**Background**

A grocery chain wants to know each night which products are missing, misplaced or wrongly priced. Staff walk the aisles for this today, and the counts are late and patchy. The chain needs a shelf-scanning retail robot: a self-driving machine that passes along the shelves and photographs them, among shoppers if need be. It will run the robots itself and pay for their repairs. We expect to build 300 a year.

**Goals**

- Photograph shelves from the floor to 1.75 m, standing 150 to 300 mm off, sharply enough to read barcodes with 0.33 mm bars.
- Scan at 0.25 m/s or faster, and travel between aisles at 0.5 m/s.
- Scan for 4.5 hours on a charge, at an average draw of 400 W.
- Let one technician change the battery in 30 minutes with hand tools.
- Unit cost of 18,000 euros, with no more than 120,000 euros of tooling in all.

**Constraints**

- Footprint within 700 by 700 mm, height within 2.2 m, mass within 100 kg.
- Turn round in an aisle 1.2 m wide.
- Climb a 5% ramp and cross 10 mm door sills.
- Notice a standing 70 mm leg, the test body of ISO 3691-4, on any side. Driving into something at ankle height must stop it at 100 N or less.
- Indoors, 10 to 30 °C, on hard floors that are mopped daily.
- Charge itself at the chain's existing docks. These give 29 V and 12 A through two sprung pads, 38 mm apart and 49 mm above the floor.
- The maker has a general machine builder's shop. Its regular suppliers cover castings, forgings, plastics, rubber, sheet metal, machining, extrusions, welding, printing, finishing and circuit boards.

---

Positions are in mm: x forward and y left from the middle of the body, z up from the floor. I plan for 80 kg and size the drives for the permitted 100 kg.

## Seeing a whole shelf in one pass

**1. Seven fixed cameras, not one on a lift.** At 150 mm off, a level 90° lens sees a strip about 340 high and 255 wide. One lifted camera would need seven heights in every 255 mm, or a new height each 0.15 s at 0.25 m/s. So seven 12 MP cameras stand 260 apart, two tilted 12° down, three level and two 12° up. The worst overlap between neighbours, at 150 mm, is estimated at 14 mm. At 300 mm a pixel covers about 2 × 320 / 4,000 = 0.16 mm, or two pixels to a bar.

**2. One scanning side.** Cameras on both sides would double the costliest optics and the lamps, which already take 24 V × 3 A = 72 W. The robot scans to its left and drives back for the other shelf.

**3. A sawn tube as spine.** Cameras, lamps and ribs share one 100 × 50 × 4 tube of 6063. Its wall gives M4 screws a full diameter of thread. A milled foot and braces at two decks hold it. A 100 N sideways push at its top gives 121 N m at the upper brace, about 8 MPa with the screw holes taken off.

## Sills, ramps and tight aisles

**4. Two large drive wheels in front, two casters behind.** A middle axle with casters at both ends would turn in a smaller circle, but its 75 mm casters would meet every sill first. Rolling up a 10 mm edge takes 0.93 of the load on a 75 mm wheel and 0.48 on a 200 mm one. The price is less resistance to a push from behind. Steering is by wheel speed. The farthest corner lies about 496 from the axle's middle, so the robot turns within 1.0 m.

**5. Drives.** A 5% ramp, 0.5 m/s² and 2% rolling resistance ask 119 N at 100 kg, or 5.9 N m a wheel. A 0.64 N m motor through 21:1 at 90% gives 12 N m. The 0.3 N m brakes give 2 × 0.3 × 21 / 0.1 = 126 N, against 49 N on the ramp.

**6. Sprung arms that lead from a pin behind the axle.** Rigid wheels could lose grip on uneven floors. Each arm swings 5.4°, or 8 mm at the wheel, each way. Traction then works against the shift of weight: at 1 m/s², 40 N × 100/85 = 47 N a wheel, against 80 × 393 / 367 / 2 = 43 N, with the centre of mass an estimated 393 up and the casters' wheels 367 behind the axle. That keeps the tower upright at starts.

**7. Bearings and structure.** I allow 900 N at one wheel, about three times its static share at 100 kg. Two 6005 bearings stand 29 apart, and the outer one is 36 from the tyre's middle. It takes 900 × 65/29 = 2.0 kN, against a static rating of about 5.8 kN. The gearbox carries torque only. The wheel's 60 mm overhang puts 54 N m into an 8 mm steel cross plate under the tray, about 110 MPa across its screw holes. S235 yields at 235.

## Seeing legs through a body full of equipment

**8. Two safety scanners in an open gap.** One scanner in front would leave the robot blind when it reverses along an aisle. So one stands at each end and looks out at z = 282, through a gap from 271 to 293 round the body. The frame's corner posts are only 14 wide and 2 thick where they cross the gap, and the skirt's screws end 21 below the beam.

**9. The skirt is the bumper.** Each half stands on three rubber mounts. A push from ahead or astern needs 3 × 25 N/mm × 0.8 mm + 15 N = 75 N to open its switch. The safety relay caps speed at 0.55 m/s. The 1.5 m/s² ramp then takes 0.10 m plus reaction time, inside a 0.4 m field.

## A night's energy, and getting at it

**10. Lithium iron phosphate, 25.6 V and 80 Ah.** 2,048 Wh × 0.9 / 400 W = 4.6 h, from 18 kg. Lead-acid at about 35 Wh/kg would weigh 59 kg and take the robot past 100 kg. The pack sits low and to the right, against the tower's weight. It is screwed to a side wall and slides out to the right.

**11. Wiring.** Battery and motor leads stay low. Camera data and lamp power climb the rear side of the spine on separate ties, 38 apart, and the other sensors' USB leads climb its front side. The dock reaches the robot's supply only through the battery's switch and the breaker, so opening either isolates the robot on the dock too.

## Making 300 a year within the tooling budget

**12. Processes follow the cost aim.**
- Large covers: 3 mm ABS, thermoformed and routed. Injection moulds of this size would use up the tooling budget. Forming asks for draft, generous radii and brackets bonded inside.
- Top housing, seam strip and stop-button holder: injection-moulded, since they need bosses.
- Curved backing pieces, the skirt's scoop and the hood's small lid: printed in nylon powder, without tools.
- Frame: laser-cut and bent, steel where the wheels load it and 5052 above.
- Light rail: a 6063 extrusion whose fins cool the lamp boards.
- Arms, pivot blocks and tower foot: milled from 6061. Pins and hubs: turned.
- Bought: gearmotors, wheels, casters, dampers, battery, computers, cameras, scanners, safety relay and fans.

## Assembly, from the floor up

1. Fit pads, casters, charging block and cross plate to the tray, then the wheel arms.
2. Add tower foot, battery straps, both bulkheads with their scanners, and dampers.
3. Add power deck, uprights, computer deck and top deck.
4. Build the tower flat, stand it on its foot and brace it.
5. Slide in the battery and lay most of the harnesses.
6. Fit tower covers, skirt, lower covers, hood and scanning faces. Oversize holes set the seams.
7. Calibrate the cameras and teach the safety fields.

For a battery change both skirt halves come off. Their six screws are reached through the gap with a 3 mm key. Then four screws free the side wall.

## Check against the brief

- Footprint: met, about 621 by 593 over screw heads, of 700 by 700. Height: met, 2,003 of 2,200, over the camera on top.
- Turning in 1.2 m: met, 1.0 m.
- Mass: 80 kg estimated; to be weighed.
- Shelf height: about 1,990 estimated at 150 mm off; to be tested. Barcodes: to be tested.
- Travelling speed: met, 0.55 m/s allowed for 0.5. Scanning speed: the safety fields allow 0.3 m/s; sharp, gapless pictures at that speed are to be tested.
- Run time: 4.6 h by calculation; the 400 W is to be measured. A pack worn by 3% falls short, so its size has to be set for its service life.
- Ramp: met, 5.9 N m needed of 12.
- 10 mm sills: to be tested. Reversing over a sill at full speed on one caster is the hardest case, and may exceed the caster's rating. From rest, both casters at a sill ask the drive wheels for a grip of 0.93 × 142 / 225 = 0.59, doubtful when wet. Larger casters or a set crossing speed must be worked out.
- 70 mm leg: to be tested all round. A triangle against the tower, about 50 by 40, stays unseen; if a leg standing partly in it is missed, that side needs a sensor. Docking astern under 0.1 m/s switches the rear field off: missed there, until a field is shaped round the dock.
- Contact stop: missed at full speed, and at scanning speed too, where stopping takes 0.3² / (2 × 1.5) = 0.03 m against 1.5 mm of skirt travel. The switch opens at 75 N by calculation; to be tested, above all at the corners. A sideways knock while turning opens neither switch, and the lower scanning face is fixed to the frame. The first knock at full speed will exceed 100 N, since the robot needs 0.10 m to stop. Before release the skirt needs a soft bumper, round the flanks and that face too, that orders the stop at a light touch, well short of those 75 N, and yields below 100 N until the robot stands, with the knock measured at both speeds and both ends. The footprint leaves 700 − 621 = 79 of length and 700 − 593 = 107 of width for it, and at the rear the dock's pads must still reach their contacts, so its depth, a sharper stop on touch and a lower speed astern have to be worked out together.
- Dock: contacts match at ±19 and z = 49, but lie 8 inside the skirt's rearmost line. Whether the pads reach them, and how truly the robot docks, is to be measured on a dock.
- Mopped floors: sealed bearings and coated steel, but the suspension springs are still bare and need a coating; to be tested.
- 10 to 30 °C: not shown; the heat inside the covers at 30 °C has to be worked out and measured.
- Battery change in 30 minutes: to be tested.
- Unit cost and tooling: not costed. Formed covers, bent sheet and fixed cameras serve them.

Two weak spots remain. With the centre of mass an estimated 142 behind the axle, a forward push of 80 × 9.81 × 0.142 / 1.5 = 74 N at 1.5 m lifts the casters of the braked robot. It could fall on a shopper, so before release it needs feet ahead of the drive wheels that clear a 10 mm sill and catch it, proved by pushes from every side. Feet behind the skirt's lower edge would not do. They could stand about 115 ahead of the axle and, to pass a sill with the springs fully pressed, 21 off the floor. The springs then keep the wheels pushing until the robot leans about 16°. By then its centre of mass is only 145 behind the feet, and 80 × 9.81 × 0.145 / 1.5 = 76 N tips it over. So the feet must reach farther out, and how far has to be worked out together with the soft bumper, which must still meet an ankle before they do. And the skirt has only 1.5 mm of travel, so it ends a push but does not cushion the first knock, up to 12 J. The model below still lacks both the feet and the soft bumper.

design.py (build123d, millimetres) builds the pieces and their assembly, and ends with product, the parts list, where each made piece names the folder of its shop programs. Its other words: bodies: what moves as one, the first standing still; joins: how the copies of a body hold; joints: a tree, each at 0 in the pose drawn; stops: copies that meet at the end of a range; loops: pins that close a linkage; couples: gears, screws, belts and cables; rolls: how it runs on the floor; springs: their two ends; order: each copy with the way it comes from, and how far; show: about six seconds of the product at work; along: threaded on before the wire is fixed; yearly: how many are made in a year; spec: the ratings, loads, sizes and flows of such a product; drives: what moves each axis; harnesses: wires and cables with their ends, holds and runs, cut to length. Part 1 of 5:

FILE: design.py
"""Shelf-scanning retail robot: two sprung drive wheels in front, two casters behind, a camera tower on the left."""
import functools
import math
from collections import defaultdict

from build123d import *


FRONT, REAR, LEFT, RIGHT, UP, DOWN = (1, 0, 0), (-1, 0, 0), (0, 1, 0), (0, -1, 0), (0, 0, 1), (0, 0, -1)
BOTH = (1, -1)
CUT, KEEP = Mode.SUBTRACT, Mode.INTERSECT

# ---------------------------------------------------------------- skin
WALL, SEAM, DRAFT, MOULD_DRAFT = 3, 1.5, 1.5, 1
END_CROWN, SIDE_CROWN, HOOD_CROWN, CORNER_R = 1600, 5000, 2500, 42
# A band of the body: at height z, each face's distance from the middle, and how far it leans in
SKIRT = {"z": 40, "rear": (318, 2.5), "front": (307, 1), "side": (286, 1.2)}
LOWER = {"z": 293, "rear": (308, 7.5), "front": (303, 5), "side": (281, 5)}
HOOD = {"z": 687, "rear": (256, 10), "front": (268, 8), "side": (246, 8)}
SKIRT_TOP, SKIRT_KEEL, SHOULDER_R, CHIN_R, HEEL_R = 271, 15, 24, 110, 85
ARCH_FROM, ARCH_TO, ARCH_Z = -150, -200, 58
RING_H, RING_W, RING_PROUD, GLUE_LINE = 15, 10, 2, 0.1
COVER_BOTTOM, COVER_TOP = LOWER["z"] + RING_H, 683
ROOF_R, ROOF_APEX, ROOF_FRONT_R, ROOF_REAR_R = 1900, (420, 1036), 70, 46
SLOT_TOP, SLOT_RAMP, END_SLOT, SIDE_SLOT = 701, 24, (-134, 134), (-132, 198)      # the scanner looks out in front and at the side; the fans' air leaves at the rear
FRONT_PANEL, REAR_PANEL, PANEL_R = (216, 134, 838), (268, 138, 499), 28      # width, height, middle
PANEL_T, PANEL_LAP = 2, 12
BROW_Z, BROW_W, BROW_OUT, BROW_R = 652, 234, 15, 5
EYE_Y, EYE_Z, EYE = 18, 630, (40, 30, 30)      # opening under a brow: top width, bottom width, height
HOOD_HATCH = (33, 790, 120, 53)      # middle x, z, length, height
ROOF_EYE, ROOF_EYE_D = (105, 42), 28
SCOOP, SCOOP_DEPTH = (173, 131, 136, 50), 7
HATCH_HALF, HATCH_TOP, HATCH_R, HATCH_SCREW_Y, HATCH_SCREW_Z = 210, 204, 12, 194, (170, 86)
SEAM_SCREW_X, SEAM_SCREW_Z = -17, (380, 495, 610)
SEAM_STRIP_T = 2.5
STOP_Z, STOP_WINDOW, STOP_SCREW_Z = 506, (228, 40, 58), (357, 426, 587, 640)
DOCK_EYE_Z, DOCK_EYE_D = 82, 25

TOWER_X, TOWER_HALF, TOWER_IN, TOWER_OUT, TOWER_TOP = -30, 137, 135, 296, 1876
TOWER_R, TOWER_TOP_R, TOWER_SEAM_X, TOWER_SEAM_Z = 35, 14, -36, 897
TOWER_SCREW_X, TOWER_SCREW_Z = 22, (1188, 1450, 1712)
TOWER_BROW_Z, TOWER_BROW_Y, TOWER_BROW_W, TOWER_BROW_OUT = 1467, 216, 146, 13
TOWER_EYE_Y, TOWER_CAMERA_Z, TOWER_OVAL_Z, TOWER_TWIN_Z, TOWER_EYE_Z = 254, 1599, 1536, 1498, 1457
VENT_X, VENT_Z, VENT_W, VENT_H = 24.5, 1812, 34, 85
FACE_Y, FACE_HALF, FACE_R, FACE_TOP = 305, 135, 11, 1868
HEAD_X, HEAD_Y, HEAD_TOP, HEAD_TAIL, HEAD_FOOT, HEAD_FLARE = (13, 83), (190, 280), 2000, -77, 1891, 28

# ---------------------------------------------------------------- running gear
WHEEL_D, WHEEL_W, AXLE_X, TRACK = 200, 50, 135, 456
AXLE_Z = WHEEL_D / 2
ARM_Y, ARM_T, ARM_L, ARM_BOSS, ARM_NOSE, TAIL_L, TAIL_H, SWING = 150, 35, 85, 64, 30, 82, 20, 5.4
PIN_D, PIN_L, PIN_PLAY, CLIP_AT = 12, 64, 0.06, 28.2      # pressing a bush in takes 0.03 of the play
BUSH_D, BUSH_L, BUSH_FLANGE, BUSH_PRESS = 16, 14, (22, 1.5), 0.05
BLOCK, BLOCK_GAP, BLOCK_FLOOR = (30, 56, 60), 38.3, 22
# The arm meets its buffers at 5.4 degrees; 900 N at the wheel squeezes them to 6.4. Slot, damper and spring are free to 8.5.
POST_AT, POST_D, BUFFER = 65, 10, (19, 9.7, 22)
POST_SLOT, SLOT_AT = (19, 13), POST_AT + 1.5
SPRING = {"wire": 3, "outer": 28, "active_coils": 8, "free_length": 76, "fitted_length": 59}
DAMPER_AT, DAMPER_L, DAMPER_D, DAMPER_ROD, DAMPER_EYE, DAMPER_GLAND, DAMPER_STROKE = 46, 100, 15, 6, 16, 30, 40
SHOULDER_D, SHOULDER_L, SHOULDER_THREAD, SHOULDER_HOLE = 8, 16, 11, 6.2      # M6 shoulder screw to ISO 7379
BEARING, BEARING_AT, ARM_LIP = (25, 47, 12), (7, 36), 42      # 6005-2RS
SNOUT = (58, 51)      # diameter and end of the boss that carries the outer bearing out to the wheel
SPINDLE_D, SEAT_D = BEARING[0] + 0.01, BEARING[1] - 0.02      # k5 and N7
PILOT, GEARBOX_PCD, SHAFT_D, KEY = (50, 3), 70, 14, (5, 20, 9.3)      # 60 mm gearbox frame; key to DIN 6885
GEARBOX_FLANGE = (62, 12)
HUB_FROM, HUB_NECK, HUB_D, HUB_TO, HUB_PCD, HUB_RELIEF = 4, (31, 53), 42, 72, 30, (19, 34)
HUB_GROOVE = (23.9, 1.3)      # DIN 471
GEARBOX, MOTOR, BRAKE, ENCODER, RATIO = (60, -55), (70, -107), (56, -129), (44, -144), 21      # diameter and end
CASTER_X, CASTER_Y, CASTER_D, TRAIL = -210, 190, 75, 22
CASTER_H, CASTER_PLATE, CASTER_HOLES = 100, 60, 46

# ---------------------------------------------------------------- frame
THIN, THICK, FLANGE = 2, 3, 28
TRAY_Z, TRAY_FRONT, TRAY_STEP, TRAY_REAR, TRAY_HALF, TRAY_NECK, TRAY_WAIST, SHELF_HALF = 50, 254, -143, -280, 218, 198, 32, 232
FLOOR, SHELF = TRAY_Z + THICK, CASTER_H + THICK
POWER_DECK, COMPUTER_DECK, TOP_DECK = 299, 455, 666      # upper faces
BULKHEAD_FRONT, BULKHEAD_REAR, BULKHEAD_HALF, BULKHEAD_FOOT = 200, -205, 212, 130
WALL_X = (-125, 25)
SCAN_WINDOW = (40, 198, 12)      # inner edge, outer edge and height; the slim post beyond it bears the power deck's corner
# The side wall's tongue and its hanger cross the gap midway between the safety scanners, behind both their fields
WALL_TONGUE_X, WALL_TONGUE_W, WALL_SCREW_Z, WALL_TOP = (BULKHEAD_FRONT + BULKHEAD_REAR) / 2, 44, 280, 290
CROSS_X, CROSS_T, CROSS_EAR = (24, 84), 8, (-5, -250)      # the cross plate under the tray
CROSS_BREAK = 0.5      # chamfer on its lower edges, where a hand reaches under the skirt
CASTER_PAD, PAD_EDGE = (100, 80), 11      # a plate over each caster, from the cross plate's sheet, and its front screws' distance from the step's bend
PAD_FRONT, PAD_TOP = TRAY_STEP - THICK - CASTER_X, SHELF + CROSS_T
FENDER, FENDER_GAP = (70, 30), 1.5      # tongues of the tray that take a knock on the skirt
# Each half of the skirt is a bumper: it stands on three rubber mounts, and about 75 N move it the 0.8 that opens its switch, before it meets the fenders
MOUNT, MOUNT_STUD, MOUNT_TAP = (16, 15), 8, 6.5
PLUNGER, PLUNGER_GAP, BUMPER_BODY = (6, 6), 0.3, 38
UPRIGHT_X, UPRIGHT_Y, UPRIGHT_W = 170, (-175, 150), 70
BATTERY, STRAP_Y, STRAP_W, STRAP_PLAY = (164, 344, 205), (-105, 75), 30, 1      # screwed to the side wall, it slides out under its straps
BATTERY_AT = (-55, BATTERY[1] / 2 - TRAY_HALF)
DOCK_X, DOCK_Z, DOCK_BLOCK, DOCK_RECESS = -296, 45, (15, 96, 22), (4, 72, 14)
CONTACT, CONTACT_Y, CONTACT_Z, CONTACT_SUNK = (5, 28, 11), 19, 4, 8.5
SLEEVE_D, SLEEVE_L, SLEEVE_FLANGE = 7, DOCK_BLOCK[0] - CONTACT_SUNK + 0.1, (10, 4)      # longer than the block is thick behind the contact, so the screw clamps only metal
SPINE, SPINE_FACE, SPINE_TOP = (100, 50, 4), 208, 1850      # the wall gives M4 a full diameter of thread
SPINE_Y, SPINE_BACK = SPINE_FACE - SPINE[1] / 2, SPINE_FACE - SPINE[1]
FOOT, PLUG, PLUG_R, PLUG_TAP, DOWEL_SEAT = (116, 92, 14), (91.6, 41.6, 44), 6, 22, 5.98
DOWEL_D, DOWEL_SLOT = 6, (9, 6.2)      # in the tray, a reamed hole places the tower's foot, and a slot that points at it sets the foot square
SPINE_BOTTOM = FLOOR + FOOT[2]
RIB_Z, RIB_DROP, RIB_SCREW, RIB_EAR = (260, 368, 600, 850, 1110, 1400, 1660, SPINE_TOP), 24, -15, -23
RIB_HALF, RIB_REACH = TOWER_HALF - WALL, FACE_Y - WALL - SPINE_FACE
ROW_Z = [165 + 260 * k for k in range(7)]      # one camera and one lamp board a row
CAMERA_TILT, CAMERA, CAMERA_PIVOT, CAMERA_HOLES = (-12, -12, 0, 0, 0, 12, 12), 40, 46, 30
RAIL_X, RAIL_Y, RAIL_H, RAIL_HALF, RAIL_SCREW, RAIL_Z = -60, 58, 20, 34, 28.5, (58, 1846)
LAMP, LAMP_HOLES, LAMP_WINDOW, PORT_D, DEPTH_WINDOW, PANE_LAP = (200, 40), [(-78, 8), (-10, 8), (78, 8)], (34, 176), 56, (24, 84), 6
BRACKET_X, BRACKET_HOLES, DEPTH_RIBS, DEPTH_UP, DEPTH_Y, BROW_RIB = 74, (20, 42), (2, 4, 6), 70, 64, 5
TOF, TOF_HOLES, TOF_SOCKET, TOF_TILT = (20, 56, 28), (-4, 20), -19, 15
SCANNER, SAFETY_SCANNER, SCAN_DROP, SCANNER_OUT = (60, 38, 19), (80, 95, 42), 28, 42      # side, height and head; the safety beam lies this far under the top
SAFETY_FEET, SCANNER_WELL = (56, 56), 74      # the safety scanners' heads stand up through the power deck
GAP_Z = (SKIRT_TOP + LOWER["z"]) / 2      # the safety scanners look out here
PCB, STANDOFF, BOARD_R, BOARD_HOLE = 1.6, 10, 2, 3.2
GLOW, POWER_BOARD, SIGNAL_BOARD, CHARGE_BOARD, BOARD_INSET = (160, 80), (150, 80), (120, 70), (60, 80), 5
LAMP_PAD = 0.5
TOWER_CLEAT, TOWER_CLEAT_KNEE, TONGUE, FOOT_CLEAT_SPAN = 40, 10, 20, 100
CLEAT_W, CLEAT_LEG, CLEAT_HOLE, CLEAT_BOND, SPACER = 30, 50, 41, 30, 20
FLOAT = 2.5      # cleats and hangers are bonded on a jig that copies the frame; their holes are this much oversize, to set the seams
# The skirt's cleats, mounts and screws lie under the gap, on ledges that are bent from ears of the bulkheads and the side wall
SKIRT_CLEAT_Z, SKIRT_SCREW_Z, SKIRT_CLEAT_LEG, SKIRT_CLEAT_HOLE = 247, 258, 46, 37
SEAM_CLEAT_X, CORNER_CLEAT_BACK = 50, 15      # from the skirt's seam; from a bulkhead
SEAM_LEDGE_X, CORNER_LEDGE_BACK, LEDGE_W, LEDGE_OUT, EAR_Z = 48, 18, 24, 250, (244, 270)
LEDGE_Z = SKIRT_SCREW_Z - THICK - MOUNT[1]
DRIVER_HOLE = 25      # in the power deck, over each skirt screw; with the covers on, a hex key reaches the screw through the gap
FORK, FORK_IN, FORK_PEG, FORK_SLOT = (40, 44), 24, 9, SHOULDER_D + 1
WHEEL_GUARD = (31, 192)      # rear and inner edge
HANGER_Z, HANGER_IN, HANGER_W, HANGER_SCREW_Z = 712, 26, 30, 693
CARRIER_X, CARRIER_TOP, CARRIER_HALF = 160, 997, 90
CARRIER_NOTCH = (-36, 704)      # the upper scanner looks past it to the side slot
FAN, FAN_HOLES, GUARD_T = (80, 15), 71.5, 1
GROMMET = (24, 30, 34)      # bore, hole, rim

CLEAR = {3: 3.4, 4: 4.5, 5: 5.5, 6: 6.6, 8: 9}
CLINCH = {4: (5.4, 7.9, 2), 5: (6.4, 8.7, 2)}      # hole, body, height
PITCH = {3: 0.5, 4: 0.7, 5: 0.8, 6: 1, 8: 1.25}
INSERT_D, INSERT_L = 5, 6
BOSS_D, STANDOFF_D, WASHER = 10, 4.2, (9, 4.3, 0.5)


# ---------------------------------------------------------------- features
def block(x0, x1, y0, y1, z0, z1, mode=Mode.ADD, at=Location()):
    with Locations(at * Pos((x0 + x1) / 2, (y0 + y1) / 2, (z0 + z1) / 2)):
        Box(abs(x1 - x0), abs(y1 - y0), abs(z1 - z0), mode=mode)


def disc(d, z0, z1, mode=Mode.ADD, at=Location()):
    with Locations(at * Pos(0, 0, (z0 + z1) / 2)):
        Cylinder(d / 2, abs(z1 - z0), mode=mode)


def seat(point, way):
    """A place whose z points out of the work, toward a screw's head."""
    return Plane(point, z_dir=way).location


def seats(points, way):
    return [seat(point, way) for point in points]


def each(places, pattern):
    return [place * one for place in places for one in pattern]


def sunk(places, depth):
    return [place * Pos(0, 0, -depth) for place in places]


def bore(places, d, depth, above=0):
    with Locations(*sunk(places, (depth - above) / 2)):
        Cylinder(d / 2, depth + above, mode=CUT)


def corners(length, width, z=0):
    return [(i * length / 2, j * width / 2, z) for i in BOTH for j in BOTH]


def bolt_circle(pcd, z):
    return [Rot(0, 0, 45 + 90 * k) * Pos(pcd / 2, 0, z) for k in range(4)]


def rounded(u, v, width, height, radius):
    with BuildSketch() as outline:
        with Locations((u, v)):
            RectangleRounded(width, height, radius)
    return outline.sketch


def round_hole(u, v, d):
    with BuildSketch() as outline:
        with Locations((u, v)):
            Circle(d / 2)
    return outline.sketch


def polygon(points, radius=0):
    turn = sum(a[0] * b[1] - a[1] * b[0] for a, b in zip(points, [*points[1:], points[0]]))
    with BuildSketch() as outline:
        Polygon(*(points if turn > 0 else points[::-1]), align=None)
        if radius:
            fillet(outline.vertices(), radius)
    return outline.sketch


def strip(points, t):
    """The section of a bent sheet: the points follow one face, the metal lies to their left, and bends have an inside radius of t."""
    line = [Vector(p) for p in points]
    ways = [(b - a).normalized() for a, b in zip(line, line[1:])]
    lefts = [Vector(-w.Y, w.X) for w in ways]
    other = [p + (a + b) * (t / (1 + a.dot(b))) for p, a, b in zip(line, [lefts[0], *lefts], [*lefts, lefts[-1]])]
    with BuildSketch() as section:
        add(polygon([(p.X, p.Y) for p in line + other[::-1]]))
        for near, far, a, b in zip(line[1:], other[1:], ways, ways[1:]):
            inside, outside = (far, near) if a.cross(b).Z > 0 else (near, far)
            fillet(section.vertices().sort_by_distance(inside)[0], t)
            fillet(section.vertices().sort_by_distance(outside)[0], 2 * t)
    return section.sketch


def along_x(outline, x0, x1, mode=Mode.ADD):
    """Extrudes an outline drawn in y and z."""
    extrude(Plane.YZ.offset(min(x0, x1)) * outline, abs(x1 - x0), dir=FRONT, mode=mode)


def along_y(outline, y0, y1, mode=Mode.ADD):
    """Extrudes an outline drawn in x and z."""
    extrude(Plane.XZ.offset(-min(y0, y1)) * outline, abs(y1 - y0), dir=LEFT, mode=mode)


def along_z(outline, z0, z1, mode=Mode.ADD):
    extrude(Plane.XY.offset(min(z0, z1)) * outline, abs(z1 - z0), dir=UP, mode=mode)


def turned(profile, mode=Mode.ADD):
    """Revolves (diameter, z) points about z."""
    revolve(Plane.XZ * polygon([(d / 2, z) for d, z in profile]), Axis.Z, mode=mode)


def hexagon(across_flats):
    with BuildSketch() as outline:
        RegularPolygon(across_flats / 2, 6, major_radius=False)
    return outline.sketch


def slope(degrees):
    return math.tan(math.radians(degrees))


# ---------------------------------------------------------------- the skin's solids; t is the depth under the outer face
def reach(band, face, z):
    return band[face][0] - (z - band["z"]) * slope(band[face][1])


def crown(band, face, way, radius, t, yaw=0):
    """Keeps what lies behind one crowned, leaning face."""
    distance, lean = band[face]
    out = Vector(way).rotate(Axis.Z, yaw)
    normal, up = (out + Vector(0, 0, slope(lean))).normalized(), (Vector(UP) - out * slope(lean)).normalized()
    foot = Vector(way) * distance + Vector(0, 0, band["z"]) - normal * radius - up * 400
    add(Solid.make_cylinder(radius - t, 1200, Plane(foot, x_dir=-normal, z_dir=up)), mode=KEEP)


def half_crowns(band, end, t):
    crown(band, "front" if end > 0 else "rear", (end, 0, 0), END_CROWN, t)
    for side in BOTH:
        crown(band, "side", (0, side, 0), SIDE_CROWN, t, -side * end * DRAFT)


def cross_edges(part):
    return part.edges().filter_by(lambda e: abs(e.center().Y) < 1 and abs(e.center().X) > 100)


def side_edges(part):
    return ShapeList(e for f in part.faces() if abs(f.center().Y) > 150 for e in f.edges())


ROOT = 10      # the halves' forms run on this far past the seam


@functools.cache
def skirt_form(end, t=0):
    """The front (1) or rear (-1) half of the skirt; its drafted top and bottom are trimmed away."""
    top, fall = SKIRT_TOP + 2 * WALL - t, 340 * slope(DRAFT)
    with BuildPart() as form:
        along_y(polygon([(-end * ROOT, SKIRT_KEEL + t - fall), (end * 330, SKIRT_KEEL + t), (end * 330, top), (-end * ROOT, top + fall)]), -320, 320)
        half_crowns(SKIRT, end, t)
        fillet(cross_edges(form).sort_by(Axis.Z)[0], (CHIN_R if end > 0 else HEEL_R) - t)
        fillet(side_edges(form).filter_by(lambda e: e.center().Z < SKIRT_TOP - 30 and end * e.center().X > 0), CORNER_R - t)
        fillet(form.faces().sort_by(Axis.Z)[-1].edges().filter_by(lambda e: end * e.center().X > 0), SHOULDER_R - t)
    return form.part


def brow(end, tip, width, depth, above, below, t):
    """A ridge over a sensor, with its tip at the point given and flanks at these angles."""
    half, taper, x = width / 2 - BROW_R, depth * slope(3), tip[0] - end * BROW_R
    with BuildPart() as ridge:
        loft([Plane.YZ.offset(x - end * back) * polygon([(tip[1] - w, tip[2] - low), (tip[1] + w, tip[2] - low), (tip[1] + w, tip[2] + high), (tip[1] - w, tip[2] + high)])
              for back, w, low, high in ((0, half, 0.5, 0.5), (depth, half + taper, depth * slope(below), depth * slope(above)))], ruled=True)
        offset(amount=BROW_R - t, kind=Kind.ARC)
    return ridge.part


@functools.cache
def lower_form(end, t=0):
    with BuildPart() as form:
        along_y(polygon([(-end * ROOT, COVER_BOTTOM - 45), (end * 330, COVER_BOTTOM - 20), (end * 330, COVER_TOP + 20), (-end * ROOT, COVER_TOP + 45)]), -320, 320)
        half_crowns(LOWER, end, t)
        fillet(side_edges(form).filter_by(lambda e: end * e.center().X > 200), CORNER_R - t)
    return form.part


def lower_brow(end, t=0):
    return brow(end, (end * (reach(LOWER, "front" if end > 0 else "rear", BROW_Z) + BROW_OUT), 0, BROW_Z), BROW_W, 24, 38, 18, t)


@functools.cache
def hood_form(t=0):
    with BuildPart() as form:
        block(-320, 320, -320, 320, HOOD["z"] - ROOT, 1100)
        add(Solid.make_cylinder(ROOF_R - t, 800, Plane((ROOF_APEX[0], -400, ROOF_APEX[1] - ROOF_R), x_dir=DOWN, z_dir=LEFT)), mode=KEEP)
        for face, way, radius in (("front", FRONT, END_CROWN), ("rear", REAR, END_CROWN), ("side", LEFT, HOOD_CROWN), ("side", RIGHT, HOOD_CROWN)):
            crown(HOOD, face, way, radius, t)
        for pick, radius in ((-1, ROOF_FRONT_R), (0, ROOF_REAR_R)):
            fillet(cross_edges(form).filter_by(lambda e: e.center().Z > SLOT_TOP).sort_by(Axis.X)[pick], radius - t)
        fillet(side_edges(form).filter_by(lambda e: e.center().Z > SLOT_TOP), CORNER_R - t)
    return form.part


def tower_wall(x):
    """y of the tower's inboard face, which has draft both ways from the middle."""
    return TOWER_IN + (x - TOWER_SCREW_X - 2.5) * slope(DRAFT)


@functools.cache
def tower_form(end, t=0):
    near, far = end * (TOWER_SEAM_X - TOWER_X) - ROOT, TOWER_HALF - t
    x0, x1 = TOWER_X + end * near, TOWER_X + end * far
    with BuildPart() as form:
        along_z(polygon([(x0, tower_wall(near) + t), (x1, tower_wall(far) + t), (x1, TOWER_OUT + 15), (x0, TOWER_OUT + 27)]), TOWER_SEAM_Z - 40, TOWER_TOP + 10)
        fillet(form.edges().filter_by(Axis.Z).sort_by_distance((x1, TOWER_IN, TOWER_BROW_Z))[0], TOWER_R - t)
        along_y(polygon([(x0 - end, TOWER_SEAM_Z - 27), (x1 + end, TOWER_SEAM_Z - 15), (x1 + end, TOWER_TOP - t - (far + 1) * slope(DRAFT)),
                         (x0 - end, TOWER_TOP - t - (near - 1) * slope(DRAFT))]), 0, 400, KEEP)
        fillet(form.faces().sort_by(Axis.Z)[-1].edges().filter_by(lambda e: e.center().Y < TOWER_OUT and abs(e.center().X - x0) > 1), TOWER_TOP_R - t)
        add(brow(end, (TOWER_X + end * (TOWER_HALF + TOWER_BROW_OUT), TOWER_BROW_Y, TOWER_BROW_Z), TOWER_BROW_W, 38, 32, 8, t))
    return form.part


@functools.cache
def head_form(t=0):
    low, top, middle = TOWER_TOP - ROOT, HEAD_TOP - t, (TOWER_TOP + HEAD_TOP) / 2

    def flank(at, inward, *heights):
        return [(at + inward * (t + (z - middle) * slope(MOULD_DRAFT)), z) for z in heights]

    with BuildPart() as form:
        along_y(polygon([*flank(HEAD_X[1], -1, low, top), *flank(HEAD_X[0], 1, top, HEAD_FOOT - t), *flank(HEAD_TAIL, 1, HEAD_FOOT - t, low)]), 100, 400)
        along_x(polygon([*flank(HEAD_Y[1], -1, low, HEAD_TOP + 1), *flank(HEAD_Y[0], 1, HEAD_TOP + 1, low)]), -200, 200, KEEP)
        corner, *ridges = form.edges().filter_by(Axis.Y).filter_by(lambda e: e.center().Z > TOWER_TOP).sort_by_distance((HEAD_X[0], HEAD_Y[0], HEAD_FOOT))
        fillet(ridges, 6.5 - t)
        fillet(form.edges().sort_by_distance(corner.center())[0], HEAD_FLARE + t)
        fillet([e for k in (0, -1) for e in form.faces().sort_by(Axis.Y)[k].edges() if e.center().Z > low + 1], 4 - t)
    return form.part


def face_form(z0, z1, t=0, depth=FACE_R + 1):
    """The scanning face's shallow pan."""
    with BuildPart() as form:
        along_y(rounded(TOWER_X, (z0 + z1) / 2, 2 * (FACE_HALF - t), z1 - z0 - 2 * t, TOWER_TOP_R - t), FACE_Y - depth, FACE_Y - t)
        fillet(form.faces().sort_by(Axis.Y)[-1].edges(), FACE_R - t)
    return form.part


def half_plan(end, z, inset, band=LOWER):
    """Half of a band's outline at a height."""
    with BuildSketch() as plan:
        add(polygon([(0, -320), (end * 330, -320), (end * 330, 320), (0, 320)]))
        with Locations(Location((end * (reach(band, "front" if end > 0 else "rear", z) - END_CROWN), 0), 90)):
            Circle(END_CROWN - inset, mode=KEEP)
        for side in BOTH:
            with Locations(Vector(0, side * reach(band, "side", z)) - Vector(0, side * SIDE_CROWN).rotate(Axis.Z, -side * end * DRAFT)):
                Circle(SIDE_CROWN - inset, mode=KEEP)
        fillet(plan.vertices().filter_by(lambda v: end * v.X > 100), CORNER_R - inset)
    return plan.sketch


def on_skin(form, start, way):
    """Where a line from inside leaves a form: z is the normal there, y points uphill."""
    point, normal = max(form.solid().find_intersection_points(Axis(start, way)), key=lambda hit: hit[0].dot(Vector(way)))
    return Plane(point, x_dir=Vector(UP).cross(normal), z_dir=normal).location


def direction(place, way=UP):
    return (place * Pos(way)).position - place.position


def against(form, start, way):
    """An upright place on a cover's inside, with x pointing inward."""
    hit = on_skin(form, start, way)
    normal = direction(hit)
    return Plane(hit.position, x_dir=(-normal.X, -normal.Y, 0), z_dir=UP).location


def rout(outline, form, start, way):
    """Lays an outline, drawn as seen along x or y, on a face of a cover: square to the opposite face, on which the cover lies under the router."""
    view, hit = Plane.YZ if way[0] else Plane.XZ, on_skin(form, start, way).position
    normal = direction(on_skin(form, start, -Vector(way))) * -view.z_dir.dot(Vector(way))
    u, v, _ = view.to_local_coords(hit)
    return Plane(hit, x_dir=Vector(UP).cross(normal), z_dir=normal).location * Pos(-u, -v) * outline


def pierce(outline, depth=40, mode=CUT):
    extrude(outline, depth, both=True, mode=mode)


def on_stop_corner(z):
    return on_skin(lower_form(-1), (100 - reach(LOWER, "rear", z), reach(LOWER, "side", z) - 100, z), (-1, 1, 0))


# ---------------------------------------------------------------- openings, drawn as seen along x (y, z), y (x, z) or z (x, y)
def panel_place(end):
    """The middle of a light panel, z outward along its opening."""
    if end < 0:
        return Plane(on_skin(lower_form(-1), (-100, 0, REAR_PANEL[2]), REAR).position, x_dir=RIGHT, z_dir=REAR).location
    return hood_cut(Pos(0, FRONT_PANEL[2]), FRONT, z=FRONT_PANEL[2])


def panel_outline(end, less=0):
    width, height, _ = FRONT_PANEL if end > 0 else REAR_PANEL
    return rounded(0, 0, width - 2 * less, height - 2 * less, PANEL_R - less)


def panel_opening(end):
    return panel_place(end) * panel_outline(end)


def slot_opening(span, radius=0):
    (start, end), below = span, 16
    run = SLOT_RAMP / (SLOT_TOP - HOOD["z"]) * below
    return polygon([(start - run, HOOD["z"] - below), (end + run, HOOD["z"] - below), (end - SLOT_RAMP, SLOT_TOP), (start + SLOT_RAMP, SLOT_TOP)], radius)


def hood_slot(way):
    span = END_SLOT if way[0] else SIDE_SLOT
    return hood_cut(slot_opening(span, 6), way, sum(span) / 2)


def eye_opening(y, z):
    top, bottom, height = EYE
    return polygon([(y - bottom / 2, z - height / 2), (y + bottom / 2, z - height / 2), (y + top / 2, z + height / 2), (y - top / 2, z + height / 2)], 6)


def twin_opening(z, drop):
    return [round_hole(TOWER_EYE_Y - 2, z, 18), round_hole(TOWER_EYE_Y + 13, z - drop, 22)]


def tower_openings(end):
    if end < 0:
        return [eye_opening(TOWER_EYE_Y + 14, TOWER_EYE_Z)]
    return [round_hole(TOWER_EYE_Y, TOWER_CAMERA_Z, 24), rounded(TOWER_EYE_Y, TOWER_OVAL_Z, 28, 46, 13), *twin_opening(TOWER_TWIN_Z, 0), *twin_opening(TOWER_EYE_Z + 1, 2)]


def vent_opening(end):
    return rounded(TOWER_SEAM_X + end * VENT_X, VENT_Z, VENT_W, VENT_H, 4.5)


def tower_gap(gap):
    return rounded(TOWER_X, TOWER_IN + 200 - gap, 2 * (TOWER_HALF + gap), 400, TOWER_R)


def tower_side(gap):
    return polygon([(TOWER_X + end * (TOWER_HALF + gap), z) for end, z in ((-1, 0), (1, 0), (1, TOWER_TOP), (-1, TOWER_TOP))])


def hood_cut(outline, way, x=0, z=SLOT_TOP):
    return rout(outline, hood_form(), (x, 0, z), way)


def hatch_opening(gap=SEAM):
    return rounded(0, SKIRT["z"], 2 * (HATCH_HALF + gap), 2 * (HATCH_TOP + gap - SKIRT["z"]), HATCH_R + gap)


def arch_opening():
    run = (ARCH_FROM - ARCH_TO) / (ARCH_Z - SKIRT["z"]) * SKIRT["z"]
    return polygon([(-400, 0), (ARCH_FROM + run, 0), (ARCH_TO, ARCH_Z), (-400, ARCH_Z)])


def scoop_opening(more=0):
    x, z, length, height = SCOOP
    return rout(rounded(x, z, length + 2 * more, height + 2 * more, 8 + more), skirt_form(1), (x, 0, z), RIGHT)


def hood_hatch_opening(more=0):
    x, z, length, height = HOOD_HATCH
    return hood_cut(rounded(x, z, length + 2 * more, height + 2 * more, 5 + more), RIGHT, x, z)


def stop_opening():
    return rounded(STOP_WINDOW[0], STOP_Z, *STOP_WINDOW[1:], 5)


# ---------------------------------------------------------------- places
HALF_TURN = Rot(0, 0, 180)
DRIVES = [Plane((AXLE_X, side * ARM_Y, AXLE_Z), x_dir=REAR, z_dir=(0, side, 0)).location for side in BOTH]      # left, right; x to the pin, z outboard
ARM_MID = ARM_Y + ARM_T / 2
BLOCKS = [Pos(AXLE_X - ARM_L, side * ARM_MID, FLOOR) for side in BOTH]
PINS = each(DRIVES, [Pos(ARM_L, 0, ARM_T / 2)])
POSTS = [Pos(AXLE_X + POST_AT, side * ARM_MID, FLOOR) for side in BOTH]
SPRING_UP = AXLE_Z + TAIL_H / 2 - FLOOR
POST_L = SPRING_UP + SPRING["fitted_length"]
DAMPER_X = AXLE_X + DAMPER_AT
DAMPERS = [Pos(DAMPER_X, side * (ARM_Y - SHOULDER_L / 2), AXLE_Z) for side in BOTH]
DAMPER_BRACKETS = [Plane((DAMPER_X, side * (ARM_Y - SHOULDER_L), AXLE_Z + DAMPER_L), x_dir=FRONT, z_dir=(0, side, 0)).location for side in BOTH]
DAMPER_REACH = BULKHEAD_FRONT - THIN - DAMPER_X
CASTERS = [Pos(CASTER_X, side * CASTER_Y, CASTER_H) for side in BOTH]
BATTERY_PLACE = Pos(*BATTERY_AT, FLOOR)
STRAPS = [Pos(BATTERY_AT[0], y, FLOOR) for y in STRAP_Y]
DOCK = Pos(DOCK_X, 0, DOCK_Z)
FOOT_PLACE = Pos(TOWER_X, SPINE_Y, FLOOR)
UPRIGHTS = [Pos(end * UPRIGHT_X, y, POWER_DECK) * Rot(0, 0, turn) for y, turn in zip(UPRIGHT_Y, (90, -90)) for end in BOTH]
BRACES = [Pos(TOWER_X, SPINE_BACK, POWER_DECK) * Rot(0, 0, -90), Pos(TOWER_X, SPINE_BACK, TOP_DECK - THICK) * Rot(0, 0, -90) * Rot(180, 0, 0)]
RIBS = [Pos(TOWER_X, SPINE_FACE, z) for z in RIB_Z]
ROWS = [Pos(TOWER_X, SPINE_FACE, z) for z in ROW_Z]
CAMERAS = [row * Pos(0, CAMERA_PIVOT, 0) * Rot(tilt, 0, 0) for row, tilt in zip(ROWS, CAMERA_TILT)]
PORTS_Z = [z + round((RIB_REACH - CAMERA_PIVOT) * slope(tilt)) for z, tilt in zip(ROW_Z, CAMERA_TILT)]
RAIL = Pos(TOWER_X + RAIL_X, SPINE_FACE + RAIL_Y, 0)
LAMPS = [RAIL * Plane((0, RAIL_H + LAMP_PAD, z), x_dir=UP, z_dir=LEFT).location for z in ROW_Z]
DEPTH_BRACKETS = [RIBS[k] * Pos(BRACKET_X, 0, 0) for k in DEPTH_RIBS]
DEPTH_CAMERAS = each(DEPTH_BRACKETS, [Pos(0, DEPTH_Y, DEPTH_UP)])
BROW_ROOT, BROW_KNEE = 89, 86      # where a brow bracket leaves the rib, and the height at which it turns upright
BROW_WEB = BROW_ROOT + BROW_KNEE * slope(TOF_TILT)
BROW_TOF = {end: Pos(end * (BROW_ROOT + 62 * slope(TOF_TILT)), 56, 62) * Rot(0, 90 - end * (90 - TOF_TILT), 0) for end in BOTH}
UPRIGHT_TOF = Pos(BROW_WEB, TOWER_EYE_Y - SPINE_FACE, TOWER_OVAL_Z - RIB_Z[BROW_RIB]) * Rot(90, 0, 0)
FORWARD_EYE = Plane((BROW_WEB, TOWER_EYE_Y - SPINE_FACE, TOWER_CAMERA_Z - RIB_Z[BROW_RIB]), x_dir=LEFT, z_dir=FRONT).location
EYE_BRACKETS = [Pos(250, 0, TOP_DECK - THICK), Pos(-238, 0, TOP_DECK - THICK) * HALF_TURN]
EYE_TOF = Pos(-28 * slope(TOF_TILT), EYE_Y, -28) * Rot(0, TOF_TILT, 0)
TOFS = [*each(EYE_BRACKETS, [EYE_TOF]), *each([RIBS[BROW_RIB]], [BROW_TOF[1], BROW_TOF[-1], UPRIGHT_TOF])]
SAFETY_SCANNERS = [Pos(x, 0, GAP_Z + SCAN_DROP - SAFETY_SCANNER[1]) * Rot(0, 0, turn) * Pos(SCANNER_OUT, 0, 0) for x, turn in ((BULKHEAD_FRONT, 0), (BULKHEAD_REAR, 180))]
SCANNER_WELLS = [Pos(place.position.X, 0, POWER_DECK) for place in SAFETY_SCANNERS]
UPPER_SCANNER = Pos(212, 0, TOP_DECK)
EYE_HEAD, EYE_BARREL, HEAD_EYE_HOLE = (22, 8), (12, 12), 12.4
EYE_PEG, EYE_PEG_HOLE, EYE_PEG_AT = (2.4, 2), 2.5, [Pos(9.5, 0)]      # under a camera's head: it sets the camera's roll and holds against the nut
HEAD_EYES = [on_skin(head_form(), (60, 235, 1937), RIGHT), on_skin(head_form(), (48, 212, 1974), REAR), seat((62, 236, HEAD_TOP), UP), on_skin(head_form(), (48, 235, 1968), LEFT)]
RANGER = on_skin(head_form(), (48, 235, 1905), LEFT)
NUTTED_EYES = [RIBS[BROW_RIB] * FORWARD_EYE, seat((*ROOF_EYE, CARRIER_TOP), UP), Plane((DOCK_X, 0, DOCK_EYE_Z), x_dir=RIGHT, z_dir=REAR).location]
USB_HUB = Plane((TOWER_X + SPINE[0] / 2, SPINE_Y - 4, 1232), x_dir=UP, z_dir=FRONT).location
FANS = [Plane((TOWER_X, SPINE_BACK, 1806), x_dir=FRONT, z_dir=RIGHT).location, Pos(-90, -114, TOP_DECK), Pos(0, -114, TOP_DECK)]
CONTROLLER = Plane((BULKHEAD_FRONT - THIN, 0, 200), x_dir=RIGHT, z_dir=REAR).location
DIN_RAIL, DIN_L = Pos(-47.5, -125, POWER_DECK), 215
CONVERTER, SAFETY_RELAY, CONTACTOR = (DIN_RAIL * Pos(x, 0, 7.5) for x in (-70.5, -13, 47.5))
BREAKER = Plane((BULKHEAD_FRONT, 0, 160), x_dir=LEFT, z_dir=FRONT).location      # behind the skirt's hatch
END_STOP, END_STOPS = (5, 55, 28), each([DIN_RAIL], [Pos(x, 0, 7.5) for x in (-93, 72.5)])
POWER_PLACE, SIGNAL_PLACE = Pos(5, -5, POWER_DECK - THICK + STANDOFF), Pos(-65, 80, POWER_DECK - THICK + STANDOFF)
CHARGE_PLACE = Plane((BULKHEAD_REAR + THIN - STANDOFF, -55, 150), x_dir=UP, z_dir=REAR).location      # behind the rear skirt
VISION, NAVIGATION, SWITCH = Pos(-65, -70, COMPUTER_DECK), Pos(125, -50, COMPUTER_DECK), Pos(-60, -25, TOP_DECK)
REAR_GLOW_X = -205
GLOWS = [Plane((CARRIER_X - THIN + STANDOFF, 0, FRONT_PANEL[2]), x_dir=LEFT, z_dir=FRONT).location,
         Plane((REAR_GLOW_X + THIN - STANDOFF, 0, REAR_PANEL[2] + 8), x_dir=RIGHT, z_dir=REAR).location]
SERVICE = Pos(HOOD_HATCH[0], -185, TOP_DECK) * Rot(0, 0, 90)
MAIN_SWITCH, RESET_BUTTON, RELEASE_SWITCH = (SERVICE * seat((0, y, HOOD_HATCH[1] - TOP_DECK - 4), REAR) for y in (-28, 0, 28))
ANTENNAS = [Pos(222, y, TOP_DECK) for y in (-112, -174)]      # in the hood's corner, where the scanner has no slot
GROMMET_AT = {"Chassis tray-1": [(-172, 0, SHELF), (-228, -22, SHELF)],
              "Power deck-1": [(100, -135, POWER_DECK), (115, 65, POWER_DECK), (-172, 0, POWER_DECK), (145, -90, POWER_DECK), (122, 5, POWER_DECK)],
              "Computer deck-1": [(115, 100, COMPUTER_DECK), (-95, 100, COMPUTER_DECK), (25, 100, COMPUTER_DECK)],
              "Top deck-1": [(110, 110, TOP_DECK), (-185, 40, TOP_DECK), (25, 100, TOP_DECK), (-25, -185, TOP_DECK)]}
BULKHEAD_WAYS = {end: seats([(x, side * 125, 245) for side in BOTH], (end, 0, 0)) for end, x in ((1, BULKHEAD_FRONT), (-1, BULKHEAD_REAR))}
TIE_AT = {"Rear bulkhead-1": [((BULKHEAD_REAR + THIN, 20, 172), UP, FRONT)], "Hood carrier-1": [((CARRIER_X - THIN, 55, 835), UP, REAR)],      # place, the cable's way, its side
          "Power deck-1": [((100, -75, POWER_DECK - THICK), LEFT, DOWN), ((115, 120, POWER_DECK), LEFT, UP), ((-112, 0, POWER_DECK), FRONT, UP), ((-165, 45, POWER_DECK), FRONT, UP),
                           ((-112, 22, POWER_DECK), FRONT, UP)],
          "Computer deck-1": [((x, y, COMPUTER_DECK - THICK), way, DOWN) for x, y, way in (
              (30, 50, LEFT), (-110, 0, LEFT), (-128, -55, LEFT), (60, -155, FRONT), (60, -130, FRONT), (-184, -88, LEFT), (-20, 15, FRONT),
              (-184, 90, FRONT), (-128, -114, FRONT), (88, -75, FRONT), (88, -50, FRONT), (165, -70, FRONT), (165, -25, FRONT), (0, -18, FRONT))]
          + [((-25, UPRIGHT_Y[0] + THIN, 436), UP, RIGHT)],
          "Front bulkhead-1": [((BULKHEAD_FRONT, -95, BREAKER.position.Z + side * 9), LEFT, FRONT) for side in BOTH]
          + [((BULKHEAD_FRONT, 112, 150), UP, FRONT), ((BULKHEAD_FRONT - THIN, 55, 258), LEFT, REAR)],
          "Top deck-1": [((95, -30, TOP_DECK), LEFT, UP), ((65, 50, TOP_DECK), LEFT, UP), ((-185, -20, TOP_DECK), LEFT, UP), ((-40, 60, TOP_DECK - THICK), FRONT, DOWN)]}
TIES = {host: [Plane(at, x_dir=way, z_dir=side).location for at, way, side in rows] for host, rows in TIE_AT.items()}
GROMMETS = {deck: seats(points, UP) for deck, points in GROMMET_AT.items()}

FENDERS = [against(skirt_form(1 if x > 0 else -1, WALL), (x, y, z), way) for x, y, z, way in (
    (12, 0, TRAY_Z, RIGHT), (-100, 0, TRAY_Z, RIGHT), (CASTER_X, 0, CASTER_H, RIGHT), *[(CASTER_X, side * 110, CASTER_H, REAR) for side in BOTH])]
SKIRT_CLEATS = [against(skirt_form(end, WALL), (end * x, 0, SKIRT_CLEAT_Z), (0, side, 0))
                for end, bulkhead in zip(BOTH, (BULKHEAD_FRONT, -BULKHEAD_REAR))
                for x, side in ((SEAM_CLEAT_X, -1), (bulkhead - CORNER_CLEAT_BACK, -1), (bulkhead - CORNER_CLEAT_BACK, 1))]
BUMPER_SEATS = [seat((TRAY_FRONT, 0, 68.5), FRONT), seat((DOCK_X, 42, 78), REAR)]      # in the tray's upstand and the dock bracket
BUMPER_SPOTS = [on_skin(skirt_form(end, WALL), place.position, (end, 0, 0)) for end, place in zip(BOTH, BUMPER_SEATS)]
BUMPERS = [seat(spot.position - Vector((PLUNGER[0] / 2 + PLUNGER_GAP) / direction(spot).X, 0), (end, 0, 0)) for end, spot in zip(BOTH, BUMPER_SPOTS)]      # the middle of the plunger's ball
WALL_SCREW_X = (WALL_X[0] + 15, WALL_X[1] - 15)
DECK_HANGER = Pos(WALL_TONGUE_X, -TRAY_HALF, POWER_DECK - THICK) * Rot(0, 0, 90)
WHEEL_GUARDS = [Pos(0, 0, SKIRT_CLEAT_Z - CLEAT_BOND - GLUE_LINE - WALL / 2) * Rot(flip, 0, 0) for flip in (0, 180)]
FORK_AT = [(end, x, side) for end, x in ((1, 149), (-1, -222)) for side in BOTH]
FORKS = [against(lower_form(end, WALL), (x, 0, COVER_BOTTOM + 2), (0, side, 0)) * Pos(GLUE_LINE, 0, 0) for end, x, side in FORK_AT]
PEGS = [fork * Pos(FORK_IN, -end * side * FORK_PEG, POWER_DECK + SHOULDER_L - fork.position.Z) for fork, (end, _, side) in zip(FORKS, FORK_AT)]
TOP_CLEATS = [against(lower_form(end, WALL), (end * x, 0, TOP_DECK + THIN), (0, side, 0)) for end, x, side in ((1, 150, -1), (1, 150, 1), (-1, 150, -1), (-1, 186, 1))]
HANGERS = [against(hood_form(WALL), (x, y, HANGER_Z), way) * Pos(GLUE_LINE, 0, 0) for x, y, way in ((-70, 0, RIGHT), (109, 0, RIGHT), (0, 85, FRONT), (0, 85, REAR))]

HOOD_POSTS = each(HANGERS, [Pos(HANGER_IN + THICK, 0, TOP_DECK - HANGER_Z)])
STOP_LINE = on_stop_corner(STOP_SCREW_Z[-1]).position - on_stop_corner(STOP_SCREW_Z[0]).position
STOP_CORNER = Plane(on_stop_corner(STOP_Z).position, x_dir=STOP_LINE.cross(direction(on_stop_corner(STOP_Z))), z_dir=direction(on_stop_corner(STOP_Z))).location
STOP_DEPTH, STOP_CHANNEL = 38, (40, 28, 1.5)      # a channel carries a blow on the button to the screws
STOP_BUTTON = STOP_CORNER * Pos(0, 0, -STOP_DEPTH)
HATCH_PLACE = on_skin(hood_form(), (HOOD_HATCH[0], 0, HOOD_HATCH[1]), RIGHT)
VENTS = [on_skin(tower_form(end, WALL), (TOWER_SEAM_X + end * VENT_X, SPINE_Y, VENT_Z), RIGHT) for end in BOTH]


def on_face(x, z):
    """A place on the scanning face's inside, z inward."""
    return Plane((TOWER_X + x, FACE_Y - WALL, z), x_dir=FRONT, z_dir=RIGHT).location


# ---------------------------------------------------------------- screw patterns: where the heads bear
BLOCK_HOLES = seats(corners(16, 24, -THICK), DOWN)
POST_SCREWS = each(POSTS, [seat((0, 0, -THICK), DOWN)])
CASTER_FEET = seats(corners(CASTER_HOLES, CASTER_HOLES, -THICK), DOWN)
PAD_FEET = seats([(PAD_FRONT - PAD_EDGE, side * CASTER_HOLES / 2, 0) for side in BOTH], DOWN)
CASTER_SCREWS, PAD_SCREWS = each(CASTERS, CASTER_FEET), each(CASTERS, PAD_FEET)
BATTERY_SCREWS = seats([(end * 55, -BATTERY[1] / 2 - THIN, z) for end in BOTH for z in (50, 170)], RIGHT)
STRAP_HOLES = seats([(BATTERY[0] / 2 + 16, 0, THIN), (-BATTERY[0] / 2 - 26, 0, SHELF - FLOOR + THIN)], UP)
DOCK_SCREWS = seats([(-262, side * 24, CASTER_H - THICK) for side in BOTH], DOWN)
DOCK_BLOCK_HOLES = seats([(THICK, side * 41, 0) for side in BOTH], FRONT)
CONTACT_HOLES = seats([(0, side * CONTACT_Y, CONTACT_Z) for side in BOTH], FRONT)
FOOT_HOLES = seats(corners(80, 70, -THICK), DOWN)
FOOT_DOWELS = seats([(0, side * 35, -THICK) for side in BOTH], DOWN)
DOWEL_HOLE_AT, DOWEL_SLOT_AT = each([FOOT_PLACE], FOOT_DOWELS)
PLUG_HOLES = seats([(x, SPINE[1] / 2, FOOT[2] + 28) for x in (-17, 28)], LEFT)
BULKHEAD_FEET = {end: seats([(x - end * 17, y, z + THIN) for y in (-half, half)], UP)
                 for end, x, half, z in ((1, BULKHEAD_FRONT, 105, FLOOR), (-1, BULKHEAD_REAR, CASTER_Y, PAD_TOP))}
PAD_TAP = CASTERS[0].inverse() * BULKHEAD_FEET[-1][1]
BULKHEAD_TOPS = {end: seats([(x + end * 17, y, POWER_DECK) for y in (-115, 55, 185)], UP) for end, x in ((1, BULKHEAD_FRONT), (-1, BULKHEAD_REAR))}
WALL_FEET = seats([(x, -TRAY_HALF - 17, FLOOR + THIN) for x in WALL_SCREW_X], UP)
DECK_HANGER_FEET = seats([(-16, y, -THIN) for y in (-15, 0, 15)], DOWN)
DECK_HANGER_HOLES = seats([(0, y, WALL_SCREW_Z + THICK - POWER_DECK) for y in (-13, 13)], REAR)
WALL_TOPS = sunk(each([DECK_HANGER], DECK_HANGER_HOLES), -THIN)
SKIRT_SCREW = [seat((SKIRT_CLEAT_HOLE, 0, SKIRT_SCREW_Z - SKIRT_CLEAT_Z), UP)]
SKIRT_MOUNTS = sunk(each(SKIRT_CLEATS, SKIRT_SCREW), SKIRT_SCREW_Z - LEDGE_Z)      # where each stands on its ledge
WALL_MOUNTS, BULKHEAD_MOUNTS = SKIRT_MOUNTS[::3], {1: SKIRT_MOUNTS[1:3], -1: SKIRT_MOUNTS[4:]}
DAMPER_FEET = seats([(DAMPER_REACH - THICK, y, -20) for y in (-11, 11)], REAR)
BREAKER_EARS = seats([(x, -10, THICK) for x in (-38, 38)], UP)
UPRIGHT_FEET = seats([(17, y, THIN) for y in (-22, 22)], UP)
UPRIGHT_TOPS = seats([(17, y, TOP_DECK - POWER_DECK) for y in (-22, 22)], UP)
UPRIGHT_MIDDLE = [seat((0, 0, COMPUTER_DECK - POWER_DECK - 19), REAR)]
BRACE_FEET = seats([(23, y, THICK) for y in (-35, 35)], UP)
BRACE_BOLTS = seats([(THICK, y, 24) for y in (-19, 19)], FRONT)
RIB_HOLES = seats([(x, THIN, RIB_SCREW) for x in (-18, 32)], LEFT)
RAIL_HOLES = seats([(RAIL_X + side * RAIL_SCREW, RAIL_Y + THICK, RIB_SCREW) for side in BOTH], LEFT)
FACE_SCREW_X = 114
FACE_HOLES = seats([(side * FACE_SCREW_X, RIB_REACH + WALL, RIB_SCREW) for side in BOTH], LEFT)
CHEEK_HOLE = {end: seat((end * TOWER_HALF, -10, RIB_SCREW), (end, 0, 0)) for end in BOTH}
RAIL_RIBS, CHEEK_RIBS, CLEAT_RIBS = (0, 3, 5, 7), (1, 3), (3, 4, 5, 6, 7)
FACE_RIBS = (1, *CLEAT_RIBS)
FOOT_CLEATS = [RIBS[CLEAT_RIBS[0]] * Pos(0, 0, RIB_SCREW + FOOT_CLEAT_SPAN / 2) * Rot(0, turn, 0) for turn in (0, 180)]      # front, rear
TOWER_CLEATS = [RIBS[k] * Pos(0, 0, RIB_SCREW) * Rot(0, turn, 0) for k in CLEAT_RIBS[1:] for turn in (0, 180)]
TAB_X = (-50, 10)      # the tray's tab behind the lower scanning face
TAB_SCREW = [seat((TOWER_X, FACE_Y, TRAY_Z + 22), LEFT)]
BRACKET_FEET = seats([(0, y, -THIN) for y in BRACKET_HOLES], DOWN)
HEAD_HOLES = seats([(x, y, -THIN) for x, y in ((-32, 18), (-32, 42), (12, 18), (12, 42))], DOWN)
HEAD_BOSSES = sunk(each(RIBS[-1:], HEAD_HOLES), THIN + SPACER)
HEAD_CABLES = (76, -4)
CAMERA_FEET = seats([(37, THIN, z) for z in (-12, 12)], LEFT)
CAMERA_SCREWS = seats([(CAMERA / 2 + THIN, y, 0) for y in (0, -CAMERA_HOLES)], FRONT)
DEPTH_SCREWS = seats([(0, -THIN, z) for z in (-22.5, 22.5)], RIGHT)
TOF_SCREWS = seats([(-THIN, y, 0) for y in TOF_HOLES], REAR)
EYE_FEET = seats([(-22, y, THICK) for y in (-48, 48)], UP)
LAMP_SCREWS = seats([(x, y, PCB) for x, y in LAMP_HOLES], UP)
HUB_EARS = seats([(x, 0, THIN) for x in (-97, 97)], UP)
FAN_SCREWS = seats(corners(FAN_HOLES, FAN_HOLES, FAN[1]), UP)
GUARD_SCREWS = sunk(FAN_SCREWS, -GUARD_T)
SCANNER_HOLES = [(-22, -22), (-22, 22)]
SCANNER_FEET = seats([(THIN - SCANNER_OUT, y, -18) for y in (-84, 84)], FRONT)
DIN_SCREWS = seats([(end * (DIN_L / 2 - 9), 0, 1) for end in BOTH], UP)
CARRIER_FEET = seats([(CARRIER_X - 17, y, TOP_DECK + THIN) for y in (-20, 70)], UP)
REAR_GLOW_FEET = seats([(REAR_GLOW_X + 17, y, COMPUTER_DECK + THIN) for y in (-60, 60)], UP)
SERVICE_FEET = seats([(17, y, THICK) for y in (-11, 11)], UP)
CLEAT_SCREW = [seat((CLEAT_HOLE, 0, 0), UP)]
HOOD_POST_FEET = seats([(x, 0, THICK) for x in (17, 30)], UP)
HANGER_SCREW = [seat((HANGER_IN, 0, HANGER_SCREW_Z - HANGER_Z), REAR)]
TOWER_SPACERS = seats([(TOWER_X + end * TOWER_SCREW_X, SPINE_BACK, z) for end in BOTH for z in TOWER_SCREW_Z], RIGHT)
TOWER_SCREWS = sunk(TOWER_SPACERS, tower_wall(TOWER_SCREW_X - 2.5) - SPINE_BACK)
HATCH_SCREWS = [on_skin(skirt_form(1), (100, side * HATCH_SCREW_Y, z), FRONT) for side in BOTH for z in HATCH_SCREW_Z]
SEAM_SCREWS = [on_skin(lower_form(-1), (SEAM_SCREW_X, 0, z), RIGHT) for z in SEAM_SCREW_Z]
STOP_SCREWS = seats([on_stop_corner(z).position for z in STOP_SCREW_Z], direction(STOP_CORNER))
CHEEKS = [Pos(TOWER_X + TOWER_HALF - WALL, 0, 0), Pos(TOWER_X - TOWER_HALF, 0, 0)]
LAMP_PANES, CAMERA_PANES = [on_face(RAIL_X, z) for z in ROW_Z], [on_face(0, z) for z in PORTS_Z]
DEPTH_PANES = [on_face(BRACKET_X, camera.position.Z) for camera in DEPTH_CAMERAS]
CONTACTS = [DOCK * Pos(CONTACT_SUNK - DOCK_BLOCK[0], side * CONTACT_Y, CONTACT_Z) for side in BOTH]
SLEEVES = each(CONTACTS, [seat((SLEEVE_L, 0, 0), REAR)])
LUGS = each(CONTACTS, [seat((SLEEVE_L + SLEEVE_FLANGE[1], 0, 0), FRONT)])
BUSHES = each(DRIVES, [Pos(ARM_L, 0, 0), Pos(ARM_L, 0, ARM_T) * Rot(180, 0, 0)])
BEARINGS = each(DRIVES, [Pos(0, 0, z) for z in BEARING_AT])
SPACERS = sunk(DRIVES, -BEARING_AT[0] - BEARING[2])
E_CLIPS = each(PINS, [Rot(flip, 0, 0) * Pos(0, 0, CLIP_AT) * HALF_TURN for flip in (0, 180)])
BUFFERS = each(POSTS, [Pos(0, 0, z) for z in (0, POST_L - 2 * BUFFER[2], POST_L - BUFFER[2])])
DOWELS = sunk(each([FOOT_PLACE], FOOT_DOWELS), 16)


def board_holes(size):
    return seats(corners(size[0] - 2 * BOARD_INSET, size[1] - 2 * BOARD_INSET, PCB), UP)


# ---------------------------------------------------------------- bought boxes: size, feet, and sockets (plug, mouth, way out)
MOUTH = {"RJ45": (14, 13.5, 13), "USB-A": (13, 6, 12), "USB-C": (9, 3.5, 6.5), "SMA": (6.5, 6.5, 4), "XT60": (16, 8.5, 8), "MR30": (12, 6, 6), "SB50": (36, 16.5, 15),
         "Micro-Fit 2x6": (19.5, 7.5, 6), "Micro-Fit 2x1": (7.5, 4.5, 6), "pluggable 5.08 2": (10.6, 15.4, 8), "pluggable 3.81 4": (16, 11.5, 7),
         "Micro-Fit 2x2": (7.5, 7.5, 6), "pluggable 3.81 2": (8.6, 11.5, 7), "M12 8": (15.5, 15.5, 9), "pluggable 3.81 8": (31.6, 11.5, 7), "Micro-Fit 2x4": (13.5, 7.5, 6)}
VISION_BOX, VISION_FEET = (210, 200, 85), (170, 160)
VISION_PORTS = {"power": ("pluggable 5.08 2", (85, 100, 42), LEFT), "lan": ("RJ45", (60, 100, 45), LEFT),
                **{f"usb{k}": ("USB-A" if k < 3 else "USB-C", (34 - 22 * k, 100, 55), LEFT) for k in range(4)}}
NAVIGATION_BOX, NAVIGATION_FEET = (150, 130, 75), (120, 100)
NAVIGATION_PORTS = {"power": ("pluggable 5.08 2", (-62, 65, 32), LEFT), "lan": ("RJ45", (-62, 65, 53), LEFT),
                    **{f"usb{4 * row + k}": ("USB-A", (-34 + 22 * k, 65, 38 + 16 * row), LEFT) for row in range(2) for k in range(4)}, "usb8": ("USB-A", (54, 65, 38), LEFT),
                    **{f"radio{k}": ("SMA", (x, -65, 45), RIGHT) for k, x in enumerate((-15, 55))},
                    "usb9": ("USB-A", (75, -20, 40), FRONT), "can": ("pluggable 3.81 4", (75, 25, 48), FRONT)}
SWITCH_BOX, SWITCH_FEET = (200, 90, 55), (170, 60)
SWITCH_PORTS = {**{f"lan{k}": ("RJ45", (-86 + 18 * k, 45, 38), LEFT) for k in range(9)}, "power": ("pluggable 5.08 2", (85, 45, 38), LEFT)}
CONTROLLER_BOX, CONTROLLER_FEET = (140, 84, 26), (124, 64)
CONTROLLER_PORTS = {"phases1": ("MR30", (-52, -22, 26), UP), "signals1": ("Micro-Fit 2x6", (-16, -10, 26), UP), "phases2": ("MR30", (52, -22, 26), UP), "signals2": ("Micro-Fit 2x6", (16, -10, 26), UP),
                    "supply": ("XT60", (52, 25, 26), UP), "enable": ("Micro-Fit 2x2", (22, 28, 26), UP), "usb": ("USB-C", (-52, 25, 26), UP),
                    "logic": ("Micro-Fit 2x1", (3, 28, 26), UP), "speeds": ("Micro-Fit 2x4", (-20, 28, 26), UP)}
HUB_BOX = (180, 36, 18)
HUB_PORTS = {f"usb{k}": ("USB-A", (75 - 15 * k, 0, 18), UP) for k in range(9)} | {"host": ("USB-C", (-70, 0, 18), UP), "power": ("Micro-Fit 2x1", (-83, 0, 18), UP)}
BATTERY_PORTS = {"power": ("SB50", (BATTERY[0] / 2, -105, 170), FRONT), "wake": ("Micro-Fit 2x1", (BATTERY[0] / 2, -15, 180), FRONT),
                 "data": ("Micro-Fit 2x2", (BATTERY[0] / 2, 45, 165), FRONT), "charge": ("XT60", (-BATTERY[0] / 2, -96, 184), REAR)}
CONVERTER_BOX, SAFETY_BOX, CONTACTOR_BOX, BREAKER_BOX = (40, 90, 70), (70, 90, 70), (45, 80, 70), (60, 36, 32)
BREAKER_CLAMPS = seats([(-BREAKER_BOX[0] / 2, side * 9, 12) for side in BOTH], REAR)
CONVERTER_PORTS = {"in": ("pluggable 5.08 2", (10, 30, 70), UP), "out": ("pluggable 5.08 2", (-10, 30, 70), UP)}
